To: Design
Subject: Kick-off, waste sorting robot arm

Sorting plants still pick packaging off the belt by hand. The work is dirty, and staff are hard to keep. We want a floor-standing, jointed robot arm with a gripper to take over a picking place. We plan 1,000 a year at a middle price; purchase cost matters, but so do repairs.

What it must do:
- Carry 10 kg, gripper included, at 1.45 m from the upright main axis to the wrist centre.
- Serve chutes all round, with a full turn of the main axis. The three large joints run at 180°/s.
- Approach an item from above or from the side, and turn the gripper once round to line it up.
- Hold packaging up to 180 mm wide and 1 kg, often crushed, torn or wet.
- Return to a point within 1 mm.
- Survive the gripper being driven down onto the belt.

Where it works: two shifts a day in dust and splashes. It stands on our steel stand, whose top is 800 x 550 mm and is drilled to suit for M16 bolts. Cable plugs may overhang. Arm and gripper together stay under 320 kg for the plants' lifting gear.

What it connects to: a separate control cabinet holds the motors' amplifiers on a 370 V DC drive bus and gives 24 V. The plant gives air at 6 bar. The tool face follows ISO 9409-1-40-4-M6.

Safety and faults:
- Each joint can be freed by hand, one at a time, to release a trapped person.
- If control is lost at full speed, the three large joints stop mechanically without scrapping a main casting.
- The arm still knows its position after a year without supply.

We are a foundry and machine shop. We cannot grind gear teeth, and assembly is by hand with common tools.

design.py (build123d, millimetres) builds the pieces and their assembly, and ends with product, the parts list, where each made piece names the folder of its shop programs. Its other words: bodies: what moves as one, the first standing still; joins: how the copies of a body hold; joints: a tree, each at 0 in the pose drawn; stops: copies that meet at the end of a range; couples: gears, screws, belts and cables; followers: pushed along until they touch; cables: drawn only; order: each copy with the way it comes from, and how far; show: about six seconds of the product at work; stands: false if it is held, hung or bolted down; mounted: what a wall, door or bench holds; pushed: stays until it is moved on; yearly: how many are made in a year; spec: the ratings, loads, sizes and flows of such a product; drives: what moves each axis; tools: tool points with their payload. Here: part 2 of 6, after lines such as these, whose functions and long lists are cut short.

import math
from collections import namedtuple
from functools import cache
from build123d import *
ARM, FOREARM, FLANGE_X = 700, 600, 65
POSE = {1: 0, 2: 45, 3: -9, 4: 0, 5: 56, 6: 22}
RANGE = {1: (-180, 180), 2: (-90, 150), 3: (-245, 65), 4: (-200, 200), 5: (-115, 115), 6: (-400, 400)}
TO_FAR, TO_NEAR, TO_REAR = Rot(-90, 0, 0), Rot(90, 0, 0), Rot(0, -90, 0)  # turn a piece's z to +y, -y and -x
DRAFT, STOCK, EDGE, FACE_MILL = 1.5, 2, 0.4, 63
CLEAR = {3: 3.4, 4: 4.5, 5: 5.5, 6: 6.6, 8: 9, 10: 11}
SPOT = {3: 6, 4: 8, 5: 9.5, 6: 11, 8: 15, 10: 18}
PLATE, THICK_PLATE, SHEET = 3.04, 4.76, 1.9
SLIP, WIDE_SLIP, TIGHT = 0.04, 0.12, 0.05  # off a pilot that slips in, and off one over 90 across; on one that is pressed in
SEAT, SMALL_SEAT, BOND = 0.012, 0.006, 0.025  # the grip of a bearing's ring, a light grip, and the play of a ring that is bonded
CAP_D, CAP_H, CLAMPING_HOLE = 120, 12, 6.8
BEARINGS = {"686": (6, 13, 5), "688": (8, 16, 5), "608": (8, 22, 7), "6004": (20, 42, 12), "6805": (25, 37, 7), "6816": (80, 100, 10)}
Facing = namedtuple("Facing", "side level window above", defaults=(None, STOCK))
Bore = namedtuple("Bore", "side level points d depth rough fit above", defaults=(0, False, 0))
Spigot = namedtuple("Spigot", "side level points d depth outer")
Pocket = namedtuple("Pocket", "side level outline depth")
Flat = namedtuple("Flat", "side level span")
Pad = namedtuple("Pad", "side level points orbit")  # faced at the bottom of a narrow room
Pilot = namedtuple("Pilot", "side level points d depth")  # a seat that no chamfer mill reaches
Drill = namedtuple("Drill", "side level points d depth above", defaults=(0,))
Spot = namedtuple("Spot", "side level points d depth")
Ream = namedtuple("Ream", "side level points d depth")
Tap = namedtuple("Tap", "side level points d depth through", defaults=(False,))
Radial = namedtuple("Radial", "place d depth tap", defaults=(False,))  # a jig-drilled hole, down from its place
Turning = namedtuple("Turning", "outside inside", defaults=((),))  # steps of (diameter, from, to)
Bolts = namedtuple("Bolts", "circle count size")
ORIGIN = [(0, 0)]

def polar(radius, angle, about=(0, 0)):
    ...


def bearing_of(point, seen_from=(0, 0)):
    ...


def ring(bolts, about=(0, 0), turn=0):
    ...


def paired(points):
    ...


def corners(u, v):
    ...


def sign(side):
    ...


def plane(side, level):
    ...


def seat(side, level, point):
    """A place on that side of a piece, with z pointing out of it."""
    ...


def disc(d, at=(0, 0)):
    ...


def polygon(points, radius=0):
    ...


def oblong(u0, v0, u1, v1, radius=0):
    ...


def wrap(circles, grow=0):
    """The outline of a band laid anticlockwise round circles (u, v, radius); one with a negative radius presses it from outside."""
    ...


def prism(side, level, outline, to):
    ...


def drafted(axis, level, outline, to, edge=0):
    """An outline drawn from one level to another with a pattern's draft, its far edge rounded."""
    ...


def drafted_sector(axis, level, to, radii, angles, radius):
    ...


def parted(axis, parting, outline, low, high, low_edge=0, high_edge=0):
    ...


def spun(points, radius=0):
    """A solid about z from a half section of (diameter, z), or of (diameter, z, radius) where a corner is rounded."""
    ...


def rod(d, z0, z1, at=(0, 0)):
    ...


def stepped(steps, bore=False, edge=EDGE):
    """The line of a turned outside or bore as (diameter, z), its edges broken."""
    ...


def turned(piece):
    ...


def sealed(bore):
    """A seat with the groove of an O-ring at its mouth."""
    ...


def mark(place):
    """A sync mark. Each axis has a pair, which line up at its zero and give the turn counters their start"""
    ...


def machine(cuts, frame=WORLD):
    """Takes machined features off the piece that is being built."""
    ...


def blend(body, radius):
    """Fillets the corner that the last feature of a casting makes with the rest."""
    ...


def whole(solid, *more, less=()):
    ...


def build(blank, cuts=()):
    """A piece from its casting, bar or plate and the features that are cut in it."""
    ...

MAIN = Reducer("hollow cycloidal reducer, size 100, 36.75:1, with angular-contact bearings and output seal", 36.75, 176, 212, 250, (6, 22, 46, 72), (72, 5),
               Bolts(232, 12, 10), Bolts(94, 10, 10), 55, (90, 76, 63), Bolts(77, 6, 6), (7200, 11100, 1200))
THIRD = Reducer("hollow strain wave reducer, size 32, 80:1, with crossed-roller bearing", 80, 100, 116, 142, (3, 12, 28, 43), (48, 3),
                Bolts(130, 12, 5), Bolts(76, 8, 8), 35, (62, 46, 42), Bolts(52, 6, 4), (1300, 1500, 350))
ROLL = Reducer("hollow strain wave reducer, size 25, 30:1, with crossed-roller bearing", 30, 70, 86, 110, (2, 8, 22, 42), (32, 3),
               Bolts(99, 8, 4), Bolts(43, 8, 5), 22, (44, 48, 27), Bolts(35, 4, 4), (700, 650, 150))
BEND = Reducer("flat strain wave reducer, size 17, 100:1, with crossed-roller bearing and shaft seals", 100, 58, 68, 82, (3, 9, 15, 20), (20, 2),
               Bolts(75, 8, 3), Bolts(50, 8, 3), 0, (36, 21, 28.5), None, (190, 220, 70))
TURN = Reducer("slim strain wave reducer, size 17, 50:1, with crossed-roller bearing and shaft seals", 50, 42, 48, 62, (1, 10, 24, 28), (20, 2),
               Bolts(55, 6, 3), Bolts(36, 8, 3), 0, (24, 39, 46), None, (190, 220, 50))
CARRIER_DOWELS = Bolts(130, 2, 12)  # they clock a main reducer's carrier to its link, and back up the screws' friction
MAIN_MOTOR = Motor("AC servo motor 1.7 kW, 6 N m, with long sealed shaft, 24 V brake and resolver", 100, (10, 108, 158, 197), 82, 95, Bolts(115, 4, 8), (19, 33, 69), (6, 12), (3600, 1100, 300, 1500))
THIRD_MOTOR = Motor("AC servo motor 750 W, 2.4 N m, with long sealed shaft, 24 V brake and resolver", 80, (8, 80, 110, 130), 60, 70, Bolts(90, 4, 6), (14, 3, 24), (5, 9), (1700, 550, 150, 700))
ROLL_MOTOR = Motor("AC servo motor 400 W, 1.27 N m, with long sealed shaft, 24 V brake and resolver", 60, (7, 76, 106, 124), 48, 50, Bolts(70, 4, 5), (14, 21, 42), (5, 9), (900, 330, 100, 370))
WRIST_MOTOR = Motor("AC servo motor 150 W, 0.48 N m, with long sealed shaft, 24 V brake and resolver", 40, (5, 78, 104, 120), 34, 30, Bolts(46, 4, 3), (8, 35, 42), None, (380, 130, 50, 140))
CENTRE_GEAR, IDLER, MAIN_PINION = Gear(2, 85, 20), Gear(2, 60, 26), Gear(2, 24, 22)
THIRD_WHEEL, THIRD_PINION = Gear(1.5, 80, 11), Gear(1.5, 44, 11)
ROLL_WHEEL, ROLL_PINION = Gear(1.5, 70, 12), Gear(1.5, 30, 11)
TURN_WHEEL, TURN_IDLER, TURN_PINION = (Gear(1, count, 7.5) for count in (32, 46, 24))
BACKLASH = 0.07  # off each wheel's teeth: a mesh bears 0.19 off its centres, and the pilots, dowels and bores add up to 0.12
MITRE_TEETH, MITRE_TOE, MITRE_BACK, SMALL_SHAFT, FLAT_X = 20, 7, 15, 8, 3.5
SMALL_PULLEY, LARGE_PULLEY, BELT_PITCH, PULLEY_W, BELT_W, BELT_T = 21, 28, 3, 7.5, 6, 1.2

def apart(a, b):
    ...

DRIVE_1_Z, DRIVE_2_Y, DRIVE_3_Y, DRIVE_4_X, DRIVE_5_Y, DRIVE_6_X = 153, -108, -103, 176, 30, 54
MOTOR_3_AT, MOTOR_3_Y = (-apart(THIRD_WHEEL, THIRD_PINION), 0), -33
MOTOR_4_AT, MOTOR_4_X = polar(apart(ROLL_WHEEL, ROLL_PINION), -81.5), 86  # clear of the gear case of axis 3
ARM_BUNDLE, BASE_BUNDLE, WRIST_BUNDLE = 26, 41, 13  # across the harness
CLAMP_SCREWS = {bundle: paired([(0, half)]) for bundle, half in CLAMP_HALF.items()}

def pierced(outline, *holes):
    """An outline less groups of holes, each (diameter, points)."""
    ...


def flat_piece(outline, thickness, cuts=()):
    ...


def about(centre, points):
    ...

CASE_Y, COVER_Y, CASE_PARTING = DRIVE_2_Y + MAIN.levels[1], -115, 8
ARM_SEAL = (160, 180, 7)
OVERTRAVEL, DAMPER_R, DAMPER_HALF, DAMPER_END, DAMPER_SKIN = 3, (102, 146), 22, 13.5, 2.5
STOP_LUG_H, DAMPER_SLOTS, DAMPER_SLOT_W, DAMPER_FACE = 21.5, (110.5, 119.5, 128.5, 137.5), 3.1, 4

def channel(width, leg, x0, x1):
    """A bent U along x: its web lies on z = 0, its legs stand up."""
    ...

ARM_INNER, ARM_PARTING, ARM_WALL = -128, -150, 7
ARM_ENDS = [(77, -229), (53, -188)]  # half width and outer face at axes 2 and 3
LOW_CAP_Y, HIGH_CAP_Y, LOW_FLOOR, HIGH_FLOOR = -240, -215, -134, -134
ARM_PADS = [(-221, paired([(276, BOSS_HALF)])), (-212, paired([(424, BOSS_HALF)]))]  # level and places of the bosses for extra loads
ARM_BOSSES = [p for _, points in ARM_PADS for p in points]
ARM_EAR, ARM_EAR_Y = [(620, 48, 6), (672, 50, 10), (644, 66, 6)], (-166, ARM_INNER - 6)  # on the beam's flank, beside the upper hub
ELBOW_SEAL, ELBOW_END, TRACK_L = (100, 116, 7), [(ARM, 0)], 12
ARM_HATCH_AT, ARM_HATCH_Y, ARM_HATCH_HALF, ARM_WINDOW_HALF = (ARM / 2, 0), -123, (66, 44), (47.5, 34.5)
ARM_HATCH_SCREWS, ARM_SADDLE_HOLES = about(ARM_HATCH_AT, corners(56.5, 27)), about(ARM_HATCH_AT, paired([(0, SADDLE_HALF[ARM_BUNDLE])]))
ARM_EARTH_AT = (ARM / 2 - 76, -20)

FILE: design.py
ARM_CUTS = [
    Facing("+Y", DRIVE_3_Y),
    Facing("+Y", DRIVE_2_Y, (-120, -120, 120, 120)),
    Facing("+Y", ARM_HATCH_Y, (ARM / 2 - 140, -120, ARM / 2 + 140, 120)),
    Tap("+Y", ARM_HATCH_Y, ARM_HATCH_SCREWS, 6, ARM_HATCH_Y - ARM_INNER + ARM_WALL, True),
    Tap("+Y", ARM_INNER, [ARM_EARTH_AT], 6, ARM_WALL, True),
    Spigot("+Y", DRIVE_2_Y, ORIGIN, ARM_SEAL[0], TRACK_L, 200),
    Spigot("+Y", DRIVE_3_Y, ELBOW_END, ELBOW_SEAL[0], TRACK_L, 140),
    Ream("+Y", DRIVE_2_Y, ring(CARRIER_DOWELS), CARRIER_DOWELS.size, CARRIER_DOWELS.size),
    Bore("+Y", DRIVE_2_Y, ORIGIN, MAIN.spigot[0], 6, rough=58, fit=True),
    Bore("+Y", DRIVE_3_Y, ELBOW_END, THIRD.spigot[0], 4, rough=36, fit=True),
    Drill("+Y", DRIVE_2_Y, ring(MAIN.out_bolts), CLEAR[10], DRIVE_2_Y - LOW_FLOOR + STOCK),
    Drill("+Y", DRIVE_3_Y, ring(THIRD.out_bolts, (ARM, 0)), CLEAR[8], DRIVE_3_Y - HIGH_FLOOR + STOCK),
    Facing("-Y", LOW_CAP_Y),
    Facing("-Y", HIGH_CAP_Y, (ARM - 100, -100, ARM + 100, 100)),
    Bore("-Y", LOW_CAP_Y, ORIGIN, CAP_D, CAP_H, rough=112, fit=True),
    Bore("-Y", HIGH_CAP_Y, ELBOW_END, CAP_D, CAP_H, rough=108, fit=True),
    Spot("-Y", LOW_FLOOR - STOCK, ring(MAIN.out_bolts), SPOT[10], STOCK),
    Spot("-Y", HIGH_FLOOR - STOCK, ring(THIRD.out_bolts, (ARM, 0)), SPOT[8], STOCK),
    *(Tap("-Y", level, points, 8, 18, True) for level, points in ARM_PADS),
]
ARM_CLAMPING = Drill("+Y", ARM_INNER, ARM_BOSSES, CLAMPING_HOLE, ARM_WALL + 1)  # they hold the casting on the mill, and are closed with bungs
ARM_MARKS = [mark(seat("-X", -88.2, (-131, 0))), mark(seat("+X", ARM + 69.2, (-131, 0)))]
# The lugs for the axis 2 stop: each face covers 38 x 22 of the damper's end, and the beam is relieved before it
ARM_LUG = 180 - (RANGE[2][1] - RANGE[2][0]) / 2 - DAMPER_HALF - OVERTRAVEL
ARM_LUG_R, ARM_LUG_SPAN, ARM_LUG_Y, RELIEF_Y = (100, 140), 14, COVER_Y - 2, COVER_Y - STOP_LUG_H - DAMPER_SKIN - 2


def stop_relief(wall=0):
    """The room for the damper on each flank of the beam, or with a wall what the core leaves round it."""
    start, radii = ARM_LUG - 0.55 * wall, (DAMPER_R[0] - 3 - wall, DAMPER_R[1] + 3)
    return [drafted_sector("Y", COVER_Y, RELIEF_Y - wall, radii, angles, 2) for angles in ((start, 75), (-75, -start))]


def arm_beam(wall, span):
    """The beam between the hubs, or with a wall the room in it."""
    slope, sections = math.tan(math.radians(DRAFT + 0.5)), []
    for x in span:
        half, outer = (low + (high - low) * x / ARM for low, high in zip(*ARM_ENDS))
        side = [(outer + wall, half - wall - slope * (ARM_PARTING - outer)), (ARM_PARTING, half - wall), (ARM_INNER - wall, half - wall - slope * (ARM_INNER - ARM_PARTING))]
        face = polygon(side + [(y, -z) for y, z in side[::-1]])
        face = face.fillet_2d(12 - wall, [v for v in face.vertices() if abs(v.X - ARM_PARTING) > 1])
        sections.append((plane("+X", x) * face).outer_wire())
    return Solid.make_loft(sections, ruled=True)


def hatch_oblong(half):
    return oblong(-half[0], -half[1], *half, 9).moved(Pos(*ARM_HATCH_AT))


@cache
def arm_body():
    def hub(x, section):
        return spun([(0, section[0][1]), *section, (0, section[-1][1])]).moved(Pos(x, 0, 0) * TO_FAR)

    with BuildPart() as body:
        add(arm_beam(0, (0, ARM)))
        add(hub(0, [(139, LOW_CAP_Y - STOCK), (149, -238, 5), (153, -222, 16), (174, -203, 20), (178, ARM_PARTING), (176, ARM_INNER + 1), (166, ARM_INNER + 4), (164, DRIVE_2_Y + STOCK)]))
        blend(body, 8)
        add(hub(ARM, [(129, HIGH_CAP_Y - STOCK), (131, -200, 40), (138, -182, 40), (140, ARM_PARTING), (138, ARM_INNER + 1), (106, ARM_INNER + 3), (104, DRIVE_3_Y + STOCK)]))
        blend(body, 8)
        for level, points in ARM_PADS:
            add([spun([(0, -12), (26.6, -12), (26, 0, 3), (0, 0)]).moved(seat("-Y", level, p)) for p in points])
            blend(body, 3)
        add(drafted("Y", ARM_INNER - 2, hatch_oblong(ARM_HATCH_HALF), ARM_HATCH_Y + STOCK))
        blend(body, 2)
        add(parted("Y", ARM_PARTING, wrap(ARM_EAR), *ARM_EAR_Y, 4, 4))
        add(drafted("Y", ARM_INNER - 2, oblong(ARM - 116, -5, ARM - 96, 5, 2), -117))  # lug for the axis 3 stop
        add(stop_relief(), mode=Mode.SUBTRACT)
        add([drafted_sector("Y", ARM_PARTING, ARM_LUG_Y, ARM_LUG_R, (start, start + ARM_LUG_SPAN), 2) for start in (ARM_LUG + 0.6 - ARM_LUG_SPAN, -ARM_LUG - 0.6)])
    return body.part.solid()


@cache
def arm_core():
    """The room in the arm. The lower hub's wall keeps its thickness up to the flange, through which it is fed, and the upper hub's grows toward it"""
    with BuildPart() as core:
        add(arm_beam(ARM_WALL, (8, ARM - 6)))
        add([prism("+Y", LOW_FLOOR - STOCK - 1, disc(d, (x, 0)), ARM_INNER) for d, x in ((132, 0), (104, ARM))], mode=Mode.SUBTRACT)
        add(spun([(0, -272), (114, -272), (116, -226), (144, -202), (148, -154), (146, LOW_FLOOR - STOCK), (62, LOW_FLOOR - STOCK), (60, -84), (0, -84)]).moved(TO_FAR))
        add(spun([(0, -246), (111, -246), (113, -200), (111, -186), (111, HIGH_FLOOR - STOCK), (40, HIGH_FLOOR - STOCK), (38, -80), (0, -80)]).moved(Pos(ARM, 0, 0) * TO_FAR))
        add(stop_relief(ARM_WALL), mode=Mode.SUBTRACT)
        add(drafted("Y", ARM_INNER - ARM_WALL - 3, hatch_oblong(ARM_WINDOW_HALF), ARM_HATCH_Y + 26))
    return core.part.solid()


def make_lower_arm():
    return build(whole(arm_body(), less=[arm_core()]), ARM_CUTS + ARM_MARKS + [ARM_CLAMPING])


def arm_hatch_outline():
    return pierced(hatch_oblong([half - 0.5 for half in ARM_HATCH_HALF]), (CLEAR[6], ARM_HATCH_SCREWS + ARM_SADDLE_HOLES))


def make_arm_hatch():
    return flat_piece(arm_hatch_outline(), PLATE)


# ================================================================ elbow
GEAR_CASE = [(0, 0, 96), (-93, 0, 79)]
LID_Y, GEAR_CASE_Y, ELBOW_HALF, ELBOW_WALL = -110, DRIVE_3_Y + THIRD.levels[1], 72, 7
ELBOW_SIDE = [(-215, -124), (-75, -124), (-35, -146), (50, -146), (50, -70), (80, -70), (80, 90), (-30, 106), (-215, 93)]
REAR_R, GEARBOX_X, GEARBOX_HALF = 182, 44, 89
NOSE_X, NOSE_FLANGE, NOSE_PILOT, NOSE_END = DRIVE_4_X - ROLL.levels[1], 15, 136, 318
HATCH_Y, HATCH_D = 114, 142  # hatch over motor 3 on the far side
LID_SCREWS, LID_SEAT_Y = paired([(-112, 66), (-161, 0), (45, 73), (-38, 79)]), -104
LID_BOSSES = paired([(-132, 33)]) + [(-83, 68)]
LID_DOWELS = [(4, 86), (-140, -46)]  # they set the centres of the gears of axis 3
LID_PLUGS, ROLL_FILL = paired([(-58, 55)]), [(128, 30)]  # oil plugs of gear room 3, and the upper one of room 4
NOSE_SCREWS = corners(70, 44)
NOSE_DOWELS = [(78, 0), (-78, 0)]  # they set the centres of the gears of axis 4
HOOD_SCREWS, HOOD_SEAT_X = [(y, z) for z in (70, -102) for y in (-55, 55)], -146
HOOD_BOSS_L, NOSE_BOSS_L = 18, 25  # behind the screws of hood and nose
ROOF_SLOPE, ROOF_Z = 8, 99
ROOF = Rot(0, ROOF_SLOPE, 0)
HOSE_Y = 42
HOLDER_SCREWS, HOSE_PORT = [(-8, 0), (52, 0)], (-112, HOSE_Y)
THIRD_SEAL, ROLL_SEAL = (THIRD.tube, 47, 7), (ROLL.tube, 32, 7)
ELBOW_CUTS = [
    Facing("-Y", GEAR_CASE_Y, (-215, -135, 125, 135)),
    Tap("-Y", GEAR_CASE_Y, LID_SCREWS, 8, 15),
    Ream("-Y", GEAR_CASE_Y, LID_DOWELS, 8, 10),
    Bore("-Y", MOTOR_3_Y - 12, ORIGIN, 138, STOCK, rough=37),  # 3 clear of the wheel's face
    Bore("-Y", MOTOR_3_Y - 10, ORIGIN, THIRD_SEAL[1], THIRD_SEAL[2], rough=37, fit=True),
    Tap("-Y", GEAR_CASE_Y + 7, [(-147, 70)], 8, 12),
    Facing("+Y", HATCH_Y),
    Bore("+Y", HATCH_Y, [MOTOR_3_AT], CAP_D, CAP_H, rough=112, fit=True),
    Pad("+Y", MOTOR_3_Y, [MOTOR_3_AT], 22.5),
    Bore("+Y", MOTOR_3_Y, [MOTOR_3_AT], THIRD_MOTOR.pilot, 14, rough=62, fit=True),
    Drill("+Y", ELBOW_HALF, CLAMP_SCREWS[ARM_BUNDLE], CLAMPING_HOLE, ELBOW_WALL),  # for the key to the clamp's screws, closed with bungs
    Spot("+Y", GEARBOX_HALF, ROLL_FILL, 22, STOCK),
    Tap("+Y", GEARBOX_HALF - STOCK, ROLL_FILL, 12, 8, True),
    Facing("+X", NOSE_X, None, 5),
    Tap("+X", NOSE_X, NOSE_SCREWS, 8, 19),
    Ream("+X", NOSE_X, NOSE_DOWELS, 8, 10),
    Bore("+X", NOSE_X, ORIGIN, NOSE_PILOT, 11, rough=130, fit=True),
    Bore("+X", MOTOR_4_X + 12, ORIGIN, 42, STOCK),
    Bore("+X", MOTOR_4_X + 10, ORIGIN, ROLL_SEAL[1], ROLL_SEAL[2], fit=True),
    Drill("+X", MOTOR_4_X + 3, ORIGIN, 24, 6),
    Spot("-X", HOOD_SEAT_X - STOCK, HOOD_SCREWS, 18, STOCK),
    Tap("-X", HOOD_SEAT_X, HOOD_SCREWS, 5, 11),
    Pad("-X", MOTOR_4_X, [MOTOR_4_AT], 8.75),
    Pilot("-X", MOTOR_4_X, [MOTOR_4_AT], ROLL_MOTOR.pilot, 14),
]
ROOF_CUTS = [
    Pocket("+Z", ROOF_Z + 4, oblong(-34, HOSE_Y - 23, 124, HOSE_Y + 23, 9), 4),
    Tap("+Z", ROOF_Z, [(x, HOSE_Y) for x, _ in HOLDER_SCREWS], 5, 12, True),
]
PORT_Z = 98
PORT_CUTS = [Bore("+Z", PORT_Z + 6, [HOSE_PORT], 40, 6), Tap("+Z", PORT_Z, [HOSE_PORT], 20, 10, True)]
DRUM_AT = (0, -85.5)  # the drum under the gearbox, which holds motor 4
DRAIN_SLOPE, DRAIN_STOCK = 25, 1.5
DRAIN = seat("+X", 68, DRUM_AT) * Rot(0, 0, 270 - DRAIN_SLOPE) * Rot(0, 90, 0) * Pos(0, 0, 58.5)  # its boss is low, to leave the sand
DRAIN_SIDE = Rot(-DRAIN_SLOPE, 0, 0)
DRAIN_X, DRAIN_Y, DRAIN_Z = (DRAIN_SIDE.inverse() * DRAIN).position
# The plug's seal bears on a spot face that is square to its thread
DRAIN_CUTS = [Spot("-Z", DRAIN_Z, [(DRAIN_X, DRAIN_Y)], 30, DRAIN_STOCK), Tap("-Z", DRAIN_Z + DRAIN_STOCK, [(DRAIN_X, DRAIN_Y)], 12, 10.5, True)]
SUMP = [(*polar(42, angle, DRUM_AT), 6) for angle in (238, 258)]  # leads the oil of gear room 4 under the motor to that plug
ELBOW_JIG = [
    Tap("-X", MOTOR_4_X, ring(ROLL_MOTOR.bolts, MOTOR_4_AT), 5, 12, True),
    Tap("+Y", MOTOR_3_Y, ring(THIRD_MOTOR.bolts, MOTOR_3_AT), 6, 12, True),
    Tap("+Y", MOTOR_3_Y + STOCK, CLAMP_SCREWS[ARM_BUNDLE], 4, 8),
]


def gearbox(x0, x1, wall=0):
    """The eight-sided gearbox of axis 4, or with a wall the room in it."""
    sections = []
    for x in (x0, x1):
        top, shoulder = (rear + (front - rear) * (x - GEARBOX_X) / (NOSE_X - GEARBOX_X) for rear, front in ((94, 78), (80, 56)))
        half = [(0, wall - 98), (48 - 0.4 * wall, wall - 96), (GEARBOX_HALF - wall, 0.4 * wall - 54), (GEARBOX_HALF - wall, shoulder - 0.7 * wall), (40, top - 1.5 - wall), (0, top - wall)]
        face = polygon(half + [(-y, z) for y, z in half[-2:0:-1]])
        sections.append((plane("+X", x) * face.fillet_2d(10, [v for v in face.vertices() if abs(v.X) > 1])).outer_wire())
    return Solid.make_loft(sections, ruled=True)


@cache
def elbow_body():
    with BuildPart() as body:
        side = polygon(ELBOW_SIDE)
        side = side.fillet_2d(16, [v for v in side.vertices() if v.X > -200 and v.Y != -70])
        add(parted("Y", 0, side, -ELBOW_HALF, ELBOW_HALF, 8, 8))
        plan = polygon([(GEARBOX_X + 2, -90), (NOSE_X + STOCK, -90), (NOSE_X + 2 * STOCK, 0), (NOSE_X + STOCK, 90), (GEARBOX_X + 2, 90), (GEARBOX_X, 0)])
        add(gearbox(GEARBOX_X - 1, NOSE_X + 5) & prism("+Z", -110, plan, 110))
        add(spun([(0, 20), (116, 20), (114, 136), (0, 139)], 18).moved(seat("+X", 0, DRUM_AT)))
        blend(body, 6)
        add(drafted("Y", 0, wrap(GEAR_CASE, 2.4), GEAR_CASE_Y - STOCK))
        add(drafted("Y", 0, wrap([(-147, 68, 14), (-140, 40, 20), (-30, 80, 22)]), GEAR_CASE_Y + 7, edge=4))
        blend(body, 3)
        add(drafted("Y", 0, disc(HATCH_D, MOTOR_3_AT), HATCH_Y + STOCK))
        add(spun([(0, -4), (40, -4), (22, 0), (0, 0)]).moved(DRAIN))
    return body.part.solid()


@cache
def elbow_cores():
    inner = ELBOW_HALF - ELBOW_WALL
    wall = MOTOR_3_Y + STOCK
    side = polygon([(-230, -117), (-73, -117), (-33, -138), (36, -138), (36, -58), (MOTOR_4_X - STOCK, -58), (MOTOR_4_X - STOCK, 78), (-30, 96), (-230, 83)], 8)
    with BuildPart() as room:
        add(parted("Y", 0, side, -inner, inner, 4, 4))
        add([gearbox(GEARBOX_X + 12, MOTOR_4_X - STOCK, 9), prism("+X", 16, wrap([(*DRUM_AT, 48), (*MOTOR_4_AT, 43)]), MOTOR_4_X - STOCK)])
        add([prism("+Y", -100, wrap(GEAR_CASE, -1), wall), prism("+X", 54, wrap(SUMP, 5), MOTOR_4_X)], mode=Mode.SUBTRACT)
        add([prism("+X", HOOD_SEAT_X - STOCK, wrap([(y, z, 8), (y * 1.35, z, 11)]), HOOD_SEAT_X + HOOD_BOSS_L) for y, z in HOOD_SCREWS], mode=Mode.SUBTRACT)
        add(drafted("Y", 50, disc(117, MOTOR_3_AT), HATCH_Y + 28))
    with BuildPart() as third:
        add(parted("Y", GEAR_CASE_Y - STOCK, wrap([(0, 0, 76), (*MOTOR_3_AT, 54)]), GEAR_CASE_Y - 28, MOTOR_3_Y - 12, high_edge=4))
        add([drafted("Y", MOTOR_3_Y - 14, disc(d, at), wall) for d, at in ((39, (0, 0)), (65, MOTOR_3_AT))])
    with BuildPart() as roll:
        add(gearbox(MOTOR_4_X + 12, NOSE_X - 10, 10))
        add([prism("+X", NOSE_X - NOSE_BOSS_L, wrap([(y, z, 9), (y * 1.3, z, 14)]), NOSE_X) for y, z in NOSE_SCREWS + NOSE_DOWELS], mode=Mode.SUBTRACT)
        add(spun([(0, MOTOR_4_X + 12), (130, MOTOR_4_X + 12), (132, NOSE_X + STOCK), (130, NOSE_X + 30), (0, NOSE_X + 32)]).moved(seat("+X", 0, (0, 0))))
        add([prism("+X", MOTOR_4_X + 12, wrap([(*DRUM_AT, 46), (0, -30, 50)]), 130), prism("+X", 60, wrap(SUMP), MOTOR_4_X + 18)])
    return room.part.solid(), third.part.solid(), roll.part.solid()


@cache
def elbow_envelope():
    """All that lies in front of the curved rim on which the hood sits."""
    return whole(prism("+Y", -150, disc(2 * REAR_R), 150), prism("+Y", -150, oblong(-100, -200, 250, 200), 150))


def make_elbow_housing():
    with BuildPart() as housing:
        add(elbow_body())
        add(elbow_cores(), mode=Mode.SUBTRACT)
        add(elbow_envelope(), mode=Mode.INTERSECT)
        machine(ELBOW_CUTS + PORT_CUTS + ELBOW_JIG)
        machine(ROOF_CUTS, ROOF)
        machine(DRAIN_CUTS, DRAIN_SIDE)
    return housing.part


STOP_SCREWS = paired([(81, 18)])
LID_CUTS = [
    Facing("+Y", GEAR_CASE_Y),
    *sealed(Bore("+Y", GEAR_CASE_Y, ORIGIN, THIRD.pilot, GEAR_CASE_Y - LID_Y, rough=108, fit=True)),
    Tap("+Y", GEAR_CASE_Y, ring(THIRD.case_bolts), 5, 11),
    Drill("+Y", GEAR_CASE_Y, LID_SCREWS, CLEAR[8], GEAR_CASE_Y - LID_Y),
    Ream("+Y", GEAR_CASE_Y, LID_DOWELS, 8, 10),
    Bore("-Y", LID_Y, [p for p in LID_SCREWS if p[1]], 27, LID_SEAT_Y - LID_Y),
    Pocket("-Y", LID_Y, wrap([(-178, -26, 10), (-158, -23, 11), (-161, 0, 13.5), (-178, 3, 10)]), LID_SEAT_Y - LID_Y),
    Tap("-Y", LID_SEAT_Y, [(-158, -22)], 8, 8),
    Spot("-Y", LID_Y, LID_PLUGS, 22, LID_SEAT_Y - LID_Y),
    Tap("-Y", LID_Y - 5, LID_BOSSES, 8, 14),
    Tap("-Y", LID_Y, STOP_SCREWS, 8, 12),
]
ELBOW_COVER_JIG = [Tap("-Y", LID_SEAT_Y, LID_PLUGS, 12, GEAR_CASE_Y - LID_SEAT_Y, True), mark(seat("-Y", LID_Y, (0, 74)))]

@cache
def lid_body():
    with BuildPart() as body:
        add(drafted("Y", GEAR_CASE_Y + STOCK, wrap(GEAR_CASE), LID_Y, edge=4))
        add([drafted("Y", LID_Y + 4, disc(24, p), LID_Y - 5, edge=3) for p in LID_BOSSES])
        blend(body, 3)
        add([drafted("Y", LID_Y + 1, disc(d, at), LID_Y - h, edge=0.7 * h) for d, at, h in ((37, MOTOR_3_AT, 3), (20, (-79, 34), 3), (20, (65, -46), 1))])
        add(drafted("Y", LID_Y - 1, disc(112), GEAR_CASE_Y + 3), mode=Mode.SUBTRACT)
    return body.part.solid()


def make_elbow_cover():
    return build(lid_body(), LID_CUTS + ELBOW_COVER_JIG)


# The stop of axis 3: a steel block with a buffer at each end, which a lug on the arm meets 1.5 degrees past each end of the range.
STOP_H, STOP_X0, STOP_X1, STOP_HALF, BUFFER_L = 15.88, 92, 112, 22, 13
STOP_SEAT = 6.5


def stop_outline():
    return polygon([(71, -28), (STOP_X0 - 1, -28), (STOP_X0 - 1, -STOP_HALF), (STOP_X1, -STOP_HALF), (STOP_X1, STOP_HALF), (STOP_X0 - 1, STOP_HALF), (STOP_X0 - 1, 28), (71, 28)], 2.5)


STOP_CUTS = [Drill("+Z", STOP_H, STOP_SCREWS, CLEAR[8], STOP_H), Spot("+Z", STOP_H, STOP_SCREWS, 14, STOP_H - STOP_SEAT)]
BUFFER_AT = [seat(side, STOP_HALF * sign(side), ((STOP_X0 + STOP_X1) / 2, STOP_H / 2)) for side in ("+Y", "-Y")]
STOP_JIG = [Radial(place, 6, 9) for place in BUFFER_AT]


def make_stop_block():
    return flat_piece(stop_outline(), STOP_H, STOP_CUTS + STOP_JIG)


# The hood is a curved shell with a lip over each side wall, and four sunk screws. On its posts it stands off the rim,
# where it squeezes a foam gasket by 27 per cent all round
GASKET_T, GASKET_W, GASKET_SQUEEZE = 6, 8, 1.6
GASKET_WINDOW = (GASKET_W - ELBOW_HALF, -116, ELBOW_HALF - GASKET_W, 88)
HOOD_WALL, HOOD_LIP, HOOD_Z, HOOD_HALF = 3, 12, (-126, 97), ELBOW_HALF + 0.6
HOOD_R = REAR_R + GASKET_T - GASKET_SQUEEZE + HOOD_WALL
HOOD_HOLES = Drill("+X", HOOD_SEAT_X, HOOD_SCREWS, CLEAR[5], HOOD_WALL)


def hood_drum(radius, half):
    """A drum about axis 3; its ends lean for the mould."""
    plan = polygon([(-210, -half + 0.8), (-100, -half - 1.4), (60, -half - 1.4), (60, half + 1.4), (-100, half + 1.4), (-210, half - 0.8)])
    return (prism("+Y", -120, disc(2 * radius), 120) & prism("+Z", -200, plan, 200)).solid()


def hood_span():
    return prism("+Y", -120, polygon([(-200, HOOD_Z[0] + 1.5), (-90, HOOD_Z[0] - 1), (-90, HOOD_Z[1] + 1), (-200, HOOD_Z[1] - 1.5)]), 120)


def hood_wells():
    return [spun([(0, HOOD_WALL), (11, HOOD_WALL), (12.4, 45), (0, 45)]).moved(seat("-X", HOOD_SEAT_X, p)) for p in HOOD_SCREWS]


def hood_posts():
    return [(spun([(0, 0), (16, 0), (17.4, 45), (0, 45)]).moved(seat("-X", HOOD_SEAT_X, p)) & hood_drum(HOOD_R - 1, HOOD_HALF)).solid() for p in HOOD_SCREWS]


def make_elbow_hood():
    with BuildPart() as hood:
        add(hood_drum(HOOD_R, HOOD_HALF + HOOD_WALL))
        fillet(hood.edges().filter_by(GeomType.ELLIPSE).sort_by(Axis.X)[:2], 4)
        add([hood_drum(HOOD_R - HOOD_WALL, HOOD_HALF), prism("+Y", -120, disc(2 * (HOOD_R - HOOD_LIP)), 120)], mode=Mode.SUBTRACT)
        add(hood_span(), mode=Mode.INTERSECT)
        add(hood_posts())
        add(hood_wells(), mode=Mode.SUBTRACT)
        machine([HOOD_HOLES])
    return hood.part


def make_hood_gasket():
    y0, z0, y1, z1 = GASKET_WINDOW
    frame = oblong(y0 - GASKET_W, z0 - GASKET_W, y1 + GASKET_W, z1 + GASKET_W, GASKET_W + 2) - oblong(*GASKET_WINDOW, 2)
    with BuildPart() as gasket:
        add(prism("+Y", -100, (disc(2 * (REAR_R + GASKET_T)) - disc(2 * REAR_R)).face(), 100))
        add(prism("+X", -HOOD_R - 1, frame.face(), -100), mode=Mode.INTERSECT)
    return gasket.part


HOSE_D, HOLDER_W, HOLDER_LEG, HOLDER_X = 34, 40, 45, (-24, 116)  # the corrugated hose is drawn smooth
HOLDER_BOLTS = [(x, 39.5) for x in (-14, 46, 106)]


def make_hose_holder():
    return build(channel(HOLDER_W, HOLDER_LEG, *HOLDER_X), [Drill("+Z", SHEET, HOLDER_SCREWS, CLEAR[5], SHEET), Drill("-Y", -HOLDER_W / 2, HOLDER_BOLTS, CLEAR[4], HOLDER_W)])


NOSE_BEARING_X, NOSE_SEAL = 299, (80, 100, 8)
NOSE_CUTS = [
    Facing("-X", NOSE_X - 4),
    Spigot("-X", NOSE_X - 4, ORIGIN, NOSE_PILOT - WIDE_SLIP, 4, 250),
    Bore("-X", NOSE_X - 4, ORIGIN, ROLL.flange + 2, 4, rough=78),
    *sealed(Bore("-X", NOSE_X, ORIGIN, ROLL.pilot, 8, rough=78, fit=True)),
    Tap("-X", NOSE_X, ring(ROLL.case_bolts), 4, 9),
    Drill("-X", NOSE_X, NOSE_SCREWS, CLEAR[8], NOSE_FLANGE + STOCK),
    Ream("-X", NOSE_X, NOSE_DOWELS, 8, 9),
    Facing("+X", NOSE_END),
    Bore("+X", NOSE_END, ORIGIN, NOSE_SEAL[1] - SEAT, NOSE_END - NOSE_BEARING_X, rough=90, fit=True),
    Spot("+X", NOSE_X + NOSE_FLANGE, NOSE_SCREWS, SPOT[8], STOCK),
]
NOSE_MARK = mark(seat("+Y", 57.25, (NOSE_END - 6, 0)))


@cache
def nose_body():
    start, front = NOSE_X - 4 - STOCK, NOSE_X + NOSE_FLANGE
    with BuildPart() as body:
        outline = wrap([(79, -50, 10), (79, 52, 10), (36, 66, 10), (-36, 66, 10), (-79, 52, 10), (-79, -50, 10), (-44, -86, 10), (44, -86, 10)])
        add(drafted("X", start, outline, front, edge=3))
        add(spun([(0, front - 1), (138, front - 1), (122, front + 12, 18), (114, NOSE_END + STOCK), (0, NOSE_END + STOCK)]).moved(seat("+X", 0, (0, 0))))
        blend(body, 5)
        add(drafted("X", front - 1, wrap([(0, -40, 26), (0, -60, 15)]), NOSE_END - 8, edge=3))
        blend(body, 3)
    return body.part.solid()


@cache
def nose_core():
    section = [(0, NOSE_X - 32), (80, NOSE_X - 32), (82, NOSE_X - 6), (82, NOSE_X + 16), (104, NOSE_X + 32),
               (100, NOSE_BEARING_X - 16), (94, NOSE_BEARING_X - 8), (93, NOSE_END + STOCK), (91, NOSE_END + 28), (0, NOSE_END + 28)]
    return spun(section).moved(seat("+X", 0, (0, 0)))


def make_nose():
    return build(whole(nose_body(), less=[nose_core()]), NOSE_CUTS + [NOSE_MARK])


# ================================================================ forearm tube, drawn along z
WRIST_X, WRIST_D, WRIST_PILOT, WRIST_SCREWS = -120, 118, 94, corners(18, 50)
TUBE_END, TUBE_SHOULDER = FOREARM + WRIST_X, NOSE_END + 1
TUBE_SKIN = [(110, TUBE_SHOULDER), (104, 441, 36), (WRIST_D, 461, 30)]
# The neck ends in an inner flange, which is faced from behind. Its screws go in from the wrist's end, with a 300 mm key
NECK_D, NECK_BORE, NECK_SEAT, NECK_SEAT_D = 76, 64, DRIVE_4_X + 12, 54
FILM_START, FILM_END = 212, 324  # a slippery film lines the neck where the wrist's leads are coiled
TUBE_SEATS = [(NECK_D, DRIVE_4_X, 288), (NOSE_SEAL[0] + SEAT, 288, TUBE_SHOULDER)]
TUBE_CUTS = [Drill("-Z", DRIVE_4_X, ring(ROLL.out_bolts), CLEAR[5], NECK_SEAT - DRIVE_4_X), Tap("+Z", TUBE_END, WRIST_SCREWS, 5, 12), mark(seat("+X", 54.85, (0, TUBE_SHOULDER + 6)))]
TUBE_BORES = [Bore("-Z", DRIVE_4_X, ORIGIN, ROLL.spigot[0], NECK_SEAT + STOCK - DRIVE_4_X, rough=27, fit=True), Bore("+Z", TUBE_END, ORIGIN, WRIST_PILOT, 12, rough=91, fit=True)]


@cache
def tube_body():
    """The casting, with stock on its seats and faces."""
    small, large = (d + 2 * STOCK for d, *_ in TUBE_SEATS)
    rear = [(0, DRIVE_4_X - 5), (small, DRIVE_4_X - 5), (small, 282), (large, 286), (large, TUBE_SHOULDER - 2.5), (TUBE_SKIN[0][0], TUBE_SHOULDER - STOCK)]
    ends = polygon([(x, z + way * stock) for way, z in ((-1, DRIVE_4_X), (1, TUBE_END)) for x, stock in ((62 * way, 1.8), (0, 3.5), (-62 * way, 1.8))])
    return (spun([*rear, *TUBE_SKIN, (WRIST_D, TUBE_END + 5), (0, TUBE_END + 5)]) & prism("+Y", -70, ends, 70)).solid()


@cache
def tube_core():
    neck = [(27, DRIVE_4_X - 29), (27, NECK_SEAT + STOCK), (NECK_BORE, NECK_SEAT + STOCK, 3), (NECK_BORE, TUBE_SHOULDER + 8)]
    return spun([(0, DRIVE_4_X - 30), *neck, (96, TUBE_SHOULDER + 14), (91, 436), (91, TUBE_END + 30), (0, TUBE_END + 32)])


def make_forearm_tube():
    with BuildPart() as tube:
        add(spun([(0, DRIVE_4_X), *stepped(TUBE_SEATS)[:-2], (TUBE_SEATS[1][0], TUBE_SHOULDER), *TUBE_SKIN, (WRIST_D, TUBE_END), (0, TUBE_END)]))
        add([tube_core(), rod(NECK_SEAT_D, NECK_SEAT, NECK_SEAT + STOCK + 1)], mode=Mode.SUBTRACT)
        machine(TUBE_BORES + TUBE_CUTS)
    return tube.part


# ================================================================ wrist
CHEEK_R, CHEEK_GAP, NEAR_FACE, FAR_FACE, FORK_FRONT = 53, 33, -57.5, 62, -55
CROSS_X, MOTOR_Y, MOTOR_X, SLEEVE_D = -74, 22, WRIST_X - 4, 30
BELT_FLOOR, SLEEVE_FLANGE, SLEEVE_SCREWS = DRIVE_5_Y + BEND.levels[1], 43, paired([(0, 18.5)])
# The belt of axis 5 is tensioned by a roller on an eccentric hub, 21 from its large pulley
ROLLER_D, ROLLER_AT, THROW, HUB_H, HUB_DROP = 13, (-21, 16), 1.5, 10, 2.5
HUB_AT = (CROSS_X - ROLLER_AT[0] + THROW, ROLLER_AT[1])
# The near cheek is closed but for its round cover, so axis 6 is driven there by three spur gears in grease, which need no tensioning
# and no changing. The idler slides in from the cover's opening, and the cover's rim hides its pin
TURN_IDLER_AT, TURN_PIN_D, TURN_PIN_HEAD, TURN_SPACER_Y, TURN_BEARING_Y = (-apart(TURN_WHEEL, TURN_IDLER), 0), 6, 8, -40.5, -44.5
# The tilt housing takes six of its reducer's eight holes, clear of its cross bore. Their screws pass holes in the near cheek, closed with bungs
TILT_SCREWS, TILT_SCREW_SEAT, NEAR_OPENING, NEAR_PILOT = [p for p in ring(BEND.out_bolts, turn=180 / BEND.out_bolts.count) if abs(p[1]) > 1], 16, 62, 66
TILT_KEYHOLES = [polar(BEND.out_bolts.circle / 2, bearing_of(p) - POSE[5]) for p in TILT_SCREWS]
NEAR_COVER_BOLTS, COVER_TURN, NEAR_FLOOR = Bolts(84, 6, 3), 12, -41.5
SUPPORT_Y, WRIST_SEAL, SEAL_BOSS_Y = -35.5, (25, 32, 4), -32  # the near bearing's shoulder, and the seal before it
WRIST_BUFFER_L, WRIST_BUFFER_AT = 7, [seat("+X", FORK_FRONT, p) for p in paired([(0, 24.5)])]  # reducer 6 meets them 3 degrees past each end of axis 5
FAR_COVER_SCREWS = paired([polar(46.8, 25), polar(46.8, 80), (-46, 34), (-96, 15)])
WRIST_MOTORS = paired([(0, MOTOR_Y)])
WRIST_MOTORS_AT = [(y, 0) for _, y in WRIST_MOTORS]
FORK_PLUG = seat("+X", -92, (0, 0)) * Rot(0, 0, 142) * Rot(0, 90, 0) * Pos(0, 0, 59)
FORK_NIB, FORK_PAD = -49, [(-106, -25), (-95, -25), (-104, -16)]  # a nib on the near cheek's rim, and a small pad on its neck
FORK_CUTS = [
    Facing("-X", MOTOR_X),
    Spigot("-X", MOTOR_X, ORIGIN, WRIST_PILOT - WIDE_SLIP, 4, 130),
    Bore("-X", MOTOR_X, WRIST_MOTORS_AT, WRIST_MOTOR.pilot, 4, fit=True),
    Drill("-X", MOTOR_X + 4, WRIST_MOTORS_AT, 23, CROSS_X - MOTOR_X - 11),
    Tap("-X", MOTOR_X, [p for at in WRIST_MOTORS_AT for p in ring(WRIST_MOTOR.bolts, at)], 3, 8),
    Drill("-X", WRIST_X, WRIST_SCREWS, CLEAR[5], 14),
    Spot("+X", WRIST_X + 16, WRIST_SCREWS, SPOT[5], 6),
    Facing("+Y", FAR_FACE),
    Pocket("+Y", FAR_FACE, wrap([(0, 0, 42), (CROSS_X, 0, SLEEVE_FLANGE / 2 + 0.5)]), FAR_FACE - BELT_FLOOR),
    Bore("+Y", BELT_FLOOR, ORIGIN, BEND.pilot, BELT_FLOOR - CHEEK_GAP, fit=True),
    Bore("+Y", BELT_FLOOR, [(CROSS_X, 0)], SLEEVE_D, 82, fit=True),
    Tap("+Y", FAR_FACE, FAR_COVER_SCREWS, 3, 8),
    Bore("-Y", NEAR_FACE - STOCK, ORIGIN, 2 * CHEEK_R + 2, STOCK, rough=NEAR_OPENING - 4),
    Bore("-Y", NEAR_FACE, ORIGIN, NEAR_PILOT, 3, rough=NEAR_OPENING - 4, fit=True),
    Bore("-Y", NEAR_FLOOR, ORIGIN, BEARINGS["6805"][1] - SEAT, SUPPORT_Y - NEAR_FLOOR, fit=True),
    Bore("-Y", SUPPORT_Y, ORIGIN, WRIST_SEAL[1], SEAL_BOSS_Y - SUPPORT_Y + 0.5, fit=True),
    Tap("-Y", NEAR_FACE, ring(NEAR_COVER_BOLTS, turn=COVER_TURN), 3, 8),
    Tap("-Y", NEAR_FACE - 6, paired([(-65, 16)]), 5, 5),
    Spot("-Y", NEAR_FLOOR, TILT_KEYHOLES, 9.5, 1),
    Spot("-Y", NEAR_FACE, [TURN_IDLER_AT], TURN_PIN_HEAD - 0.2, TURN_SPACER_Y - NEAR_FACE),
    Ream("-Y", NEAR_FACE, [TURN_IDLER_AT], TURN_PIN_HEAD, 5),
    Ream("-Y", TURN_SPACER_Y, [TURN_IDLER_AT], TURN_PIN_D, -TURN_SPACER_Y - CHEEK_GAP),
]
FORK_JIG = [
    Radial(FORK_PLUG, 8, 11, tap=True),
    Tap("+Y", BELT_FLOOR, ring(BEND.case_bolts) + [HUB_AT], 3, BELT_FLOOR - CHEEK_GAP, True),
    Tap("+Y", BELT_FLOOR, about((CROSS_X, 0), SLEEVE_SCREWS), 3, 7),
    Drill("-Y", NEAR_FLOOR + 1, TILT_KEYHOLES, CLAMPING_HOLE, -NEAR_FLOOR - CHEEK_GAP),
    *(Radial(place, 6, 8) for place in WRIST_BUFFER_AT),
    mark(seat("+Z", 53.65, (0, 37))),
]


@cache
def fork_body():
    with BuildPart() as body:
        add(spun([(0, MOTOR_X - STOCK), (WRIST_D - 1, MOTOR_X - STOCK), (WRIST_D, WRIST_X), (WRIST_D, WRIST_X + 10), (80, WRIST_X + 15), (0, WRIST_X + 16)]).moved(seat("+X", 0, (0, 0))))
        section = polygon([(0, -44), (-NEAR_FACE, -42.5), (-NEAR_FACE, 42.5), (0, 44), (NEAR_FACE, 42.5), (NEAR_FACE, -42.5)])
        add(prism("+X", WRIST_X + 4, section.fillet_2d(32, [v for v in section.vertices() if v.X]), -36))
        add(parted("Y", 0, wrap([(0, 0, CHEEK_R + 1.5), (-50, 0, 36)]), NEAR_FACE + 1, 1, 6))
        add(drafted("Y", 0, disc(2 * CHEEK_R + 2), NEAR_FACE - STOCK))
        add(drafted("Y", 0, wrap([(0, 0, CHEEK_R + 1.6), (CROSS_X, 0, 33.5)]), FAR_FACE + STOCK))
        add(parted("Y", 0, polygon([(WRIST_X + 2, -58), (FORK_FRONT - 4, -55), (FORK_FRONT - 4, 55), (WRIST_X + 2, 58)], 3), -10, 10, 2.5, 2.5))
        add(drafted("Y", -46, oblong(WRIST_X + 3, 4, -62, 24, 2), NEAR_FACE - 2.5, edge=1.5))
        add(drafted("Y", -46, wrap([(-65, -16, 8), (-65, 16, 8)]), NEAR_FACE - 6, edge=1.5))
        add(drafted("Y", 0, wrap([(*polar(CHEEK_R - 7, FORK_NIB), 10), (*polar(CHEEK_R + 2, FORK_NIB), 3)]), NEAR_FACE + 1) & prism("+Y", -CHEEK_GAP + 2, disc(300), -70))
        add(drafted("Y", -40, polygon(FORK_PAD, 1.5), NEAR_FACE - 0.5, edge=0.8))
        add(Solid.make_loft([Wire.make_circle(d / 2).moved(Pos(0, y, 0) * FORK_PLUG) for d, y in ((17, 0), (19, 24))]))
    return body.part.solid()


@cache
def fork_cores():
    gap = whole(prism("+Z", -70, oblong(FORK_FRONT, -CHEEK_GAP, 85, CHEEK_GAP, 4), 70), less=[drafted("Y", -CHEEK_GAP - 1, disc(40), SEAL_BOSS_Y)])
    with BuildPart() as train:
        add(drafted("Y", NEAR_FLOOR, disc(NEAR_OPENING), NEAR_FACE - 26))
        add(drafted("Y", NEAR_FLOOR, wrap([(0, 0, 27), (*TURN_IDLER_AT, 27.5), (CROSS_X, 0, 16.5), (*TURN_IDLER_AT, 27.5)]), NEAR_FLOOR - 11.5))
    with BuildPart() as gears:
        add(spun([(0, MOTOR_X - 32), (WRIST_D - 5, MOTOR_X - 30), (WRIST_D - 1, MOTOR_X - STOCK), (0, MOTOR_X - STOCK)]).moved(seat("+X", 0, (0, 0))))
        add([prism("+X", MOTOR_X - 5, disc(19, at), WRIST_X + 12) for at in WRIST_MOTORS_AT])
        add([prism("+X", WRIST_X + 9, oblong(-42, -31, 42, 31, 22), CROSS_X - 20), rod(13, -27, -10).moved(FORK_PLUG)])
    return gap, train.part.solid(), gears.part.solid()


def make_wrist_fork():
    return build(whole(fork_body(), less=fork_cores()), FORK_CUTS + FORK_JIG)


WRIST_COVER_H, WRIST_COVER_SEAT = 6, 2.5
WRIST_COVER_CUTS = [
    Facing("-Z", -2),
    Spigot("-Z", -2, ORIGIN, NEAR_PILOT - SLIP, 2, 112),
    Drill("-Z", 0, ring(NEAR_COVER_BOLTS, turn=COVER_TURN), CLEAR[3], WRIST_COVER_H),
    Spot("+Z", WRIST_COVER_H, ring(NEAR_COVER_BOLTS, turn=COVER_TURN), SPOT[3], WRIST_COVER_H - WRIST_COVER_SEAT),
]


def wrist_cover_body():
    top = WRIST_COVER_H
    return spun([(0, -2 - STOCK), (101, -2 - STOCK), (100, top - 2), (96, top), (70, top), (60, top - 4), (25, top - 4), (20, top - 1), (0, top - 1)])


def make_wrist_cover():
    return build(wrist_cover_body(), WRIST_COVER_CUTS)


def belt_cover_outline():
    return pierced(wrap([(0, 0, CHEEK_R - 0.5), (CROSS_X, 0, 31.5)]), (CLEAR[3], FAR_COVER_SCREWS))


def make_belt_cover():
    return flat_piece(belt_cover_outline(), PLATE)


TILT_D, TILT_FACE, TRUNNION_D = 88, DRIVE_6_X - TURN.levels[2], 22
TILT_BLANK = Turning([(TILT_D, -DRIVE_5_Y, DRIVE_5_Y)])
TILT_CUTS = [
    Bore("+Z", DRIVE_5_Y, ORIGIN, BEND.spigot[0], 3, fit=True),
    Drill("+Z", DRIVE_5_Y, TILT_SCREWS, CLEAR[3], DRIVE_5_Y - TILT_SCREW_SEAT),
    Facing("+X", TILT_FACE, None, TILT_D / 2 - TILT_FACE),
    Bore("+X", TILT_FACE, ORIGIN, TURN.pilot, 4.5, fit=True),
    Bore("+X", TILT_FACE - 4.5, ORIGIN, 26, TILT_FACE + 8.5),
    Tap("+X", TILT_FACE, ring(TURN.case_bolts, turn=30), 3, 7),
    Bore("-Z", -DRIVE_5_Y, ORIGIN, TRUNNION_D, DRIVE_5_Y - 4, fit=True),
    Spot("-Z", -DRIVE_5_Y, TILT_SCREWS, SPOT[3], DRIVE_5_Y + TILT_SCREW_SEAT),
]
TRUNNION_SCREW = (0, -23)
TILT_JIG = [Radial(seat("-X", -TILT_D / 2, TRUNNION_SCREW), CLEAR[6], 18), Radial(seat("-X", 18 - TILT_D / 2, TRUNNION_SCREW), 6, 15.5, tap=True)]
TILT_JIG += [mark(Rot(0, 0, angle) * seat("+X", TILT_D / 2, (0, z))) for angle, z in ((-90, 26), (55, 0))]


def make_tilt_housing():
    return build(turned(TILT_BLANK), TILT_CUTS + TILT_JIG)


NEAR_GEARS, FAR_BELT = 43, DRIVE_5_Y + BEND.hub[1]
SLEEVE_END, INNER_BEARING = 40.5, 1.5
GEAR_BACK, GEAR_TOE = MOTOR_Y - MITRE_BACK, MOTOR_Y - MITRE_TOE
SLEEVE_TOP = BELT_FLOOR + 3
# Each small bearing is pressed on its shaft and bonded in its seat. A cross shaft stops on the sleeve's middle rib,
# through its inner bearing and a shim that sets the mitre gears' mesh. Sealed bearings keep the grease from the belt,
# with an O-ring under the sleeve's flange and sealant on its other end, where a ring would have to pass the gears' windows.
SLEEVE = Turning([(SLEEVE_D - SLIP, -SLEEVE_END, BELT_FLOOR), (SLEEVE_FLANGE, BELT_FLOOR, SLEEVE_TOP)],
                 [(22 + BOND, -SLEEVE_END, -6.5), (13 + BOND, -6.5, -INNER_BEARING), (11, -INNER_BEARING, INNER_BEARING), (13 + BOND, INNER_BEARING, 6.5), (22 + BOND, 6.5, SLEEVE_TOP)])
SLEEVE_O_RING, SLEEVE_GROOVE = (27.5, 1.5), (27.7, 35, 37)
SLEEVE_CUTS = [Bore("-X", -SLEEVE_D / 2 - 0.1, WRIST_MOTORS, 22.5, SLEEVE_D / 2 - 2)]
SLEEVE_JIG = [Drill("+Z", SLEEVE_TOP, SLEEVE_SCREWS, CLEAR[3], SLEEVE_TOP - BELT_FLOOR)]
# The trunnion slips through the support bearing, which floats on it, and into the tilt housing, where its shoulder sets the mitre gears' mesh.
# A set screw holds it, and it is drawn out by the tilt shaft's thread.
TRUNNION = Turning([(TRUNNION_D - SLIP / 2, 16, DRIVE_5_Y), (BEARINGS["6805"][0] - SEAT, DRIVE_5_Y, 42.5)], [(16 + BOND, 16, 21), (14, 21, 37.5), (16 + BOND, 37.5, 42.5)])


def flats(*spans):
    return [Flat("+X", FLAT_X, span) for span in spans]


def cross_shaft(belt):
    steps = [(6 + SMALL_SEAT, INNER_BEARING, GEAR_BACK), (JOURNAL, GEAR_BACK, GEAR_TOE), (10, GEAR_TOE, SLEEVE_END - 7), (JOURNAL, SLEEVE_END - 7, belt + STUB)]
    return Turning(steps), flats((GEAR_BACK, GEAR_TOE), (belt - 0.2, belt + STUB))


def end_thread(belt):
    return [Tap("+Z", belt + STUB, ORIGIN, 3, 6)]


JOURNAL, STUB = SMALL_SHAFT + SMALL_SEAT, PULLEY_W - 0.3  # a shaft ends short of its wheel's face, so that the washer clamps the wheel
TILT_SHAFT = Turning([(JOURNAL, MITRE_TOE, 21), (10, 21, 37.5), (JOURNAL, 37.5, NEAR_GEARS + STUB)])
TILT_FLATS = flats((MITRE_TOE, MITRE_BACK), (NEAR_GEARS - 0.2, NEAR_GEARS + STUB))
(LONG_SHAFT, LONG_FLATS), (SHORT_SHAFT, SHORT_FLATS) = cross_shaft(FAR_BELT), cross_shaft(NEAR_GEARS)


def make_gear_sleeve():
    d, z0, z1 = SLEEVE_GROOVE
    return build(whole(turned(SLEEVE), less=[spun([(d, z0), (SLEEVE_FLANGE, z0), (SLEEVE_FLANGE, z1), (d, z1)])]), SLEEVE_CUTS + SLEEVE_JIG)


def make_trunnion():
    return build(turned(TRUNNION))


# The idler's pin slips through its bearing into the cheek. Only its head is pressed in, and a thread draws it out.
TURN_PIN = Turning([(TURN_PIN_D - SEAT, CHEEK_GAP + 0.5, 5.1 - TURN_BEARING_Y), (TURN_PIN_HEAD + TIGHT, 5.1 - TURN_BEARING_Y, -NEAR_FACE - 0.2)])
TURN_PIN_JIG = [Tap("+Z", TURN_PIN.outside[1][2], ORIGIN, 3, 5)]


def make_wrist_idler_pin():
    return build(turned(TURN_PIN), TURN_PIN_JIG)


def make_tilt_shaft():
    return build(turned(TILT_SHAFT), TILT_FLATS + end_thread(NEAR_GEARS))


def make_long_cross_shaft():
    return build(turned(LONG_SHAFT), LONG_FLATS + end_thread(FAR_BELT))


def make_short_cross_shaft():
    return build(turned(SHORT_SHAFT), SHORT_FLATS)


# Tool flange to ISO 9409-1-40-4-M6; z = 0 is its face.
FLANGE_H, TOOL_BOLTS, TOOL_DOWEL, FLANGE_SEAT = FLANGE_X - DRIVE_6_X, Bolts(40, 4, 6), [(20, 0)], 5
FLANGE = Turning([(50 - SLIP, 0, FLANGE_H)], [(25, 0, 6), (TURN.spigot[0], 6, FLANGE_H)])
FLANGE_CUTS = [
    Tap("-Z", 0, ring(TOOL_BOLTS), 6, FLANGE_H, True),
    Ream("-Z", 0, TOOL_DOWEL, 6, 6),
    Drill("-Z", 0, ring(TURN.out_bolts), CLEAR[3], FLANGE_H),
    Spot("-Z", 0, ring(TURN.out_bolts), SPOT[3], FLANGE_SEAT),
]
FLANGE_MARK = mark(seat("-X", -25, (0, 8)))


def make_tool_flange():
    return build(turned(FLANGE), FLANGE_CUTS + [FLANGE_MARK])


# ================================================================ gears, pins and cable tubes
def teeth(gear):
    """An involute wheel's outline, with a gap on +x."""
    pitch = gear.module * gear.teeth / 2
    base, tip, root = pitch * math.cos(math.radians(20)), pitch + gear.module, pitch - 1.25 * gear.module

    def involute(r):
        angle = math.acos(min(base / r, 1))
        return math.degrees(math.tan(angle) - angle)

    def half_gap(r):
        return 90 / gear.teeth + math.degrees(BACKLASH / 2 / pitch) + involute(r) - involute(pitch)

    start, edges = max(root, base), []
    radii = (start, (start + tip) / 2, tip)
    for k in range(gear.teeth):
        gap, next_gap = k * 360 / gear.teeth, (k + 1) * 360 / gear.teeth
        for way in (-1, 1):
            edges.append(Edge.make_three_point_arc(*(polar(r, gap + way * half_gap(r)) for r in radii)))
            if start > root:
                edges.append(Edge.make_line(*(polar(r, gap + way * half_gap(start)) for r in (root, start))))
        edges.append(Edge.make_line(*(polar(root, gap + way * half_gap(start)) for way in (-1, 1))))
        edges.append(Edge.make_three_point_arc(*(polar(tip, a) for a in (gap + half_gap(tip), (gap + next_gap) / 2, next_gap - half_gap(tip)))))
    return Face(Wire(edges))


def tip_d(gear):
    return gear.module * (gear.teeth + 2)


def toothed(gear, blank, cuts=(), key=None):
    with BuildPart() as wheel:
        add(turned(blank))
        band = disc(tip_d(gear) + 4) - teeth(gear)
        add(prism("+Z", -1, band.face(), gear.width), mode=Mode.SUBTRACT)
        if key:
            add(prism("+Z", -1, oblong(0, -key[0] / 2, key[1], key[0] / 2), 60), mode=Mode.SUBTRACT)
        machine(cuts)
    return wheel.part


def wheel_blank(gear, reducer, web):
    return Turning([(tip_d(gear), 0, gear.width)], [(reducer.hub[2], 0, web), (gear.module * (gear.teeth - 10), web, gear.width)])


def wheel_holes(reducer, web):
    return [Drill("+Z", web, ring(reducer.hub_bolts), CLEAR[reducer.hub_bolts.size], web)]


def pinion_blank(gear, motor, hub_d):
    length = motor.shaft[2] - motor.shaft[1]
    return Turning([(tip_d(gear), 0, gear.width), (hub_d, gear.width, length)], [(motor.shaft[0], 0, length)])


def set_screw_place(gear, blank):
    return seat("+X", blank.outside[1][0] / 2, (0, (gear.width + blank.outside[1][2]) / 2))


def pinion_holes(gear, blank):
    return [Radial(set_screw_place(gear, blank), 4, (blank.outside[1][0] - blank.inside[0][0]) / 2, tap=True)]


CENTRE_WEB, SMALL_WEB = 10, 6
CENTRE_BLANK, THIRD_BLANK, ROLL_BLANK = wheel_blank(CENTRE_GEAR, MAIN, CENTRE_WEB), wheel_blank(THIRD_WHEEL, THIRD, SMALL_WEB), wheel_blank(ROLL_WHEEL, ROLL, SMALL_WEB)
MAIN_PINION_BLANK, THIRD_PINION_BLANK, ROLL_PINION_BLANK = pinion_blank(MAIN_PINION, MAIN_MOTOR, 36), pinion_blank(THIRD_PINION, THIRD_MOTOR, 30), pinion_blank(ROLL_PINION, ROLL_MOTOR, 30)
IDLER_BLANK = Turning([(tip_d(IDLER), 0, IDLER.width)], [(42 - SEAT, 0, 12), (37, 12, 14), (42 - SEAT, 14, IDLER.width)])


def make_centre_gear():
    return toothed(CENTRE_GEAR, CENTRE_BLANK, wheel_holes(MAIN, CENTRE_WEB))

def make_elbow_wheel():
    return toothed(THIRD_WHEEL, THIRD_BLANK, wheel_holes(THIRD, SMALL_WEB))


def make_roll_wheel():
    return toothed(ROLL_WHEEL, ROLL_BLANK, wheel_holes(ROLL, SMALL_WEB))


def make_idler():
    return toothed(IDLER, IDLER_BLANK)


def make_main_pinion():
    return toothed(MAIN_PINION, MAIN_PINION_BLANK, pinion_holes(MAIN_PINION, MAIN_PINION_BLANK), MAIN_MOTOR.key)


def make_elbow_pinion():
    return toothed(THIRD_PINION, THIRD_PINION_BLANK, pinion_holes(THIRD_PINION, THIRD_PINION_BLANK), THIRD_MOTOR.key)


def make_roll_pinion():
    return toothed(ROLL_PINION, ROLL_PINION_BLANK, pinion_holes(ROLL_PINION, ROLL_PINION_BLANK), ROLL_MOTOR.key)
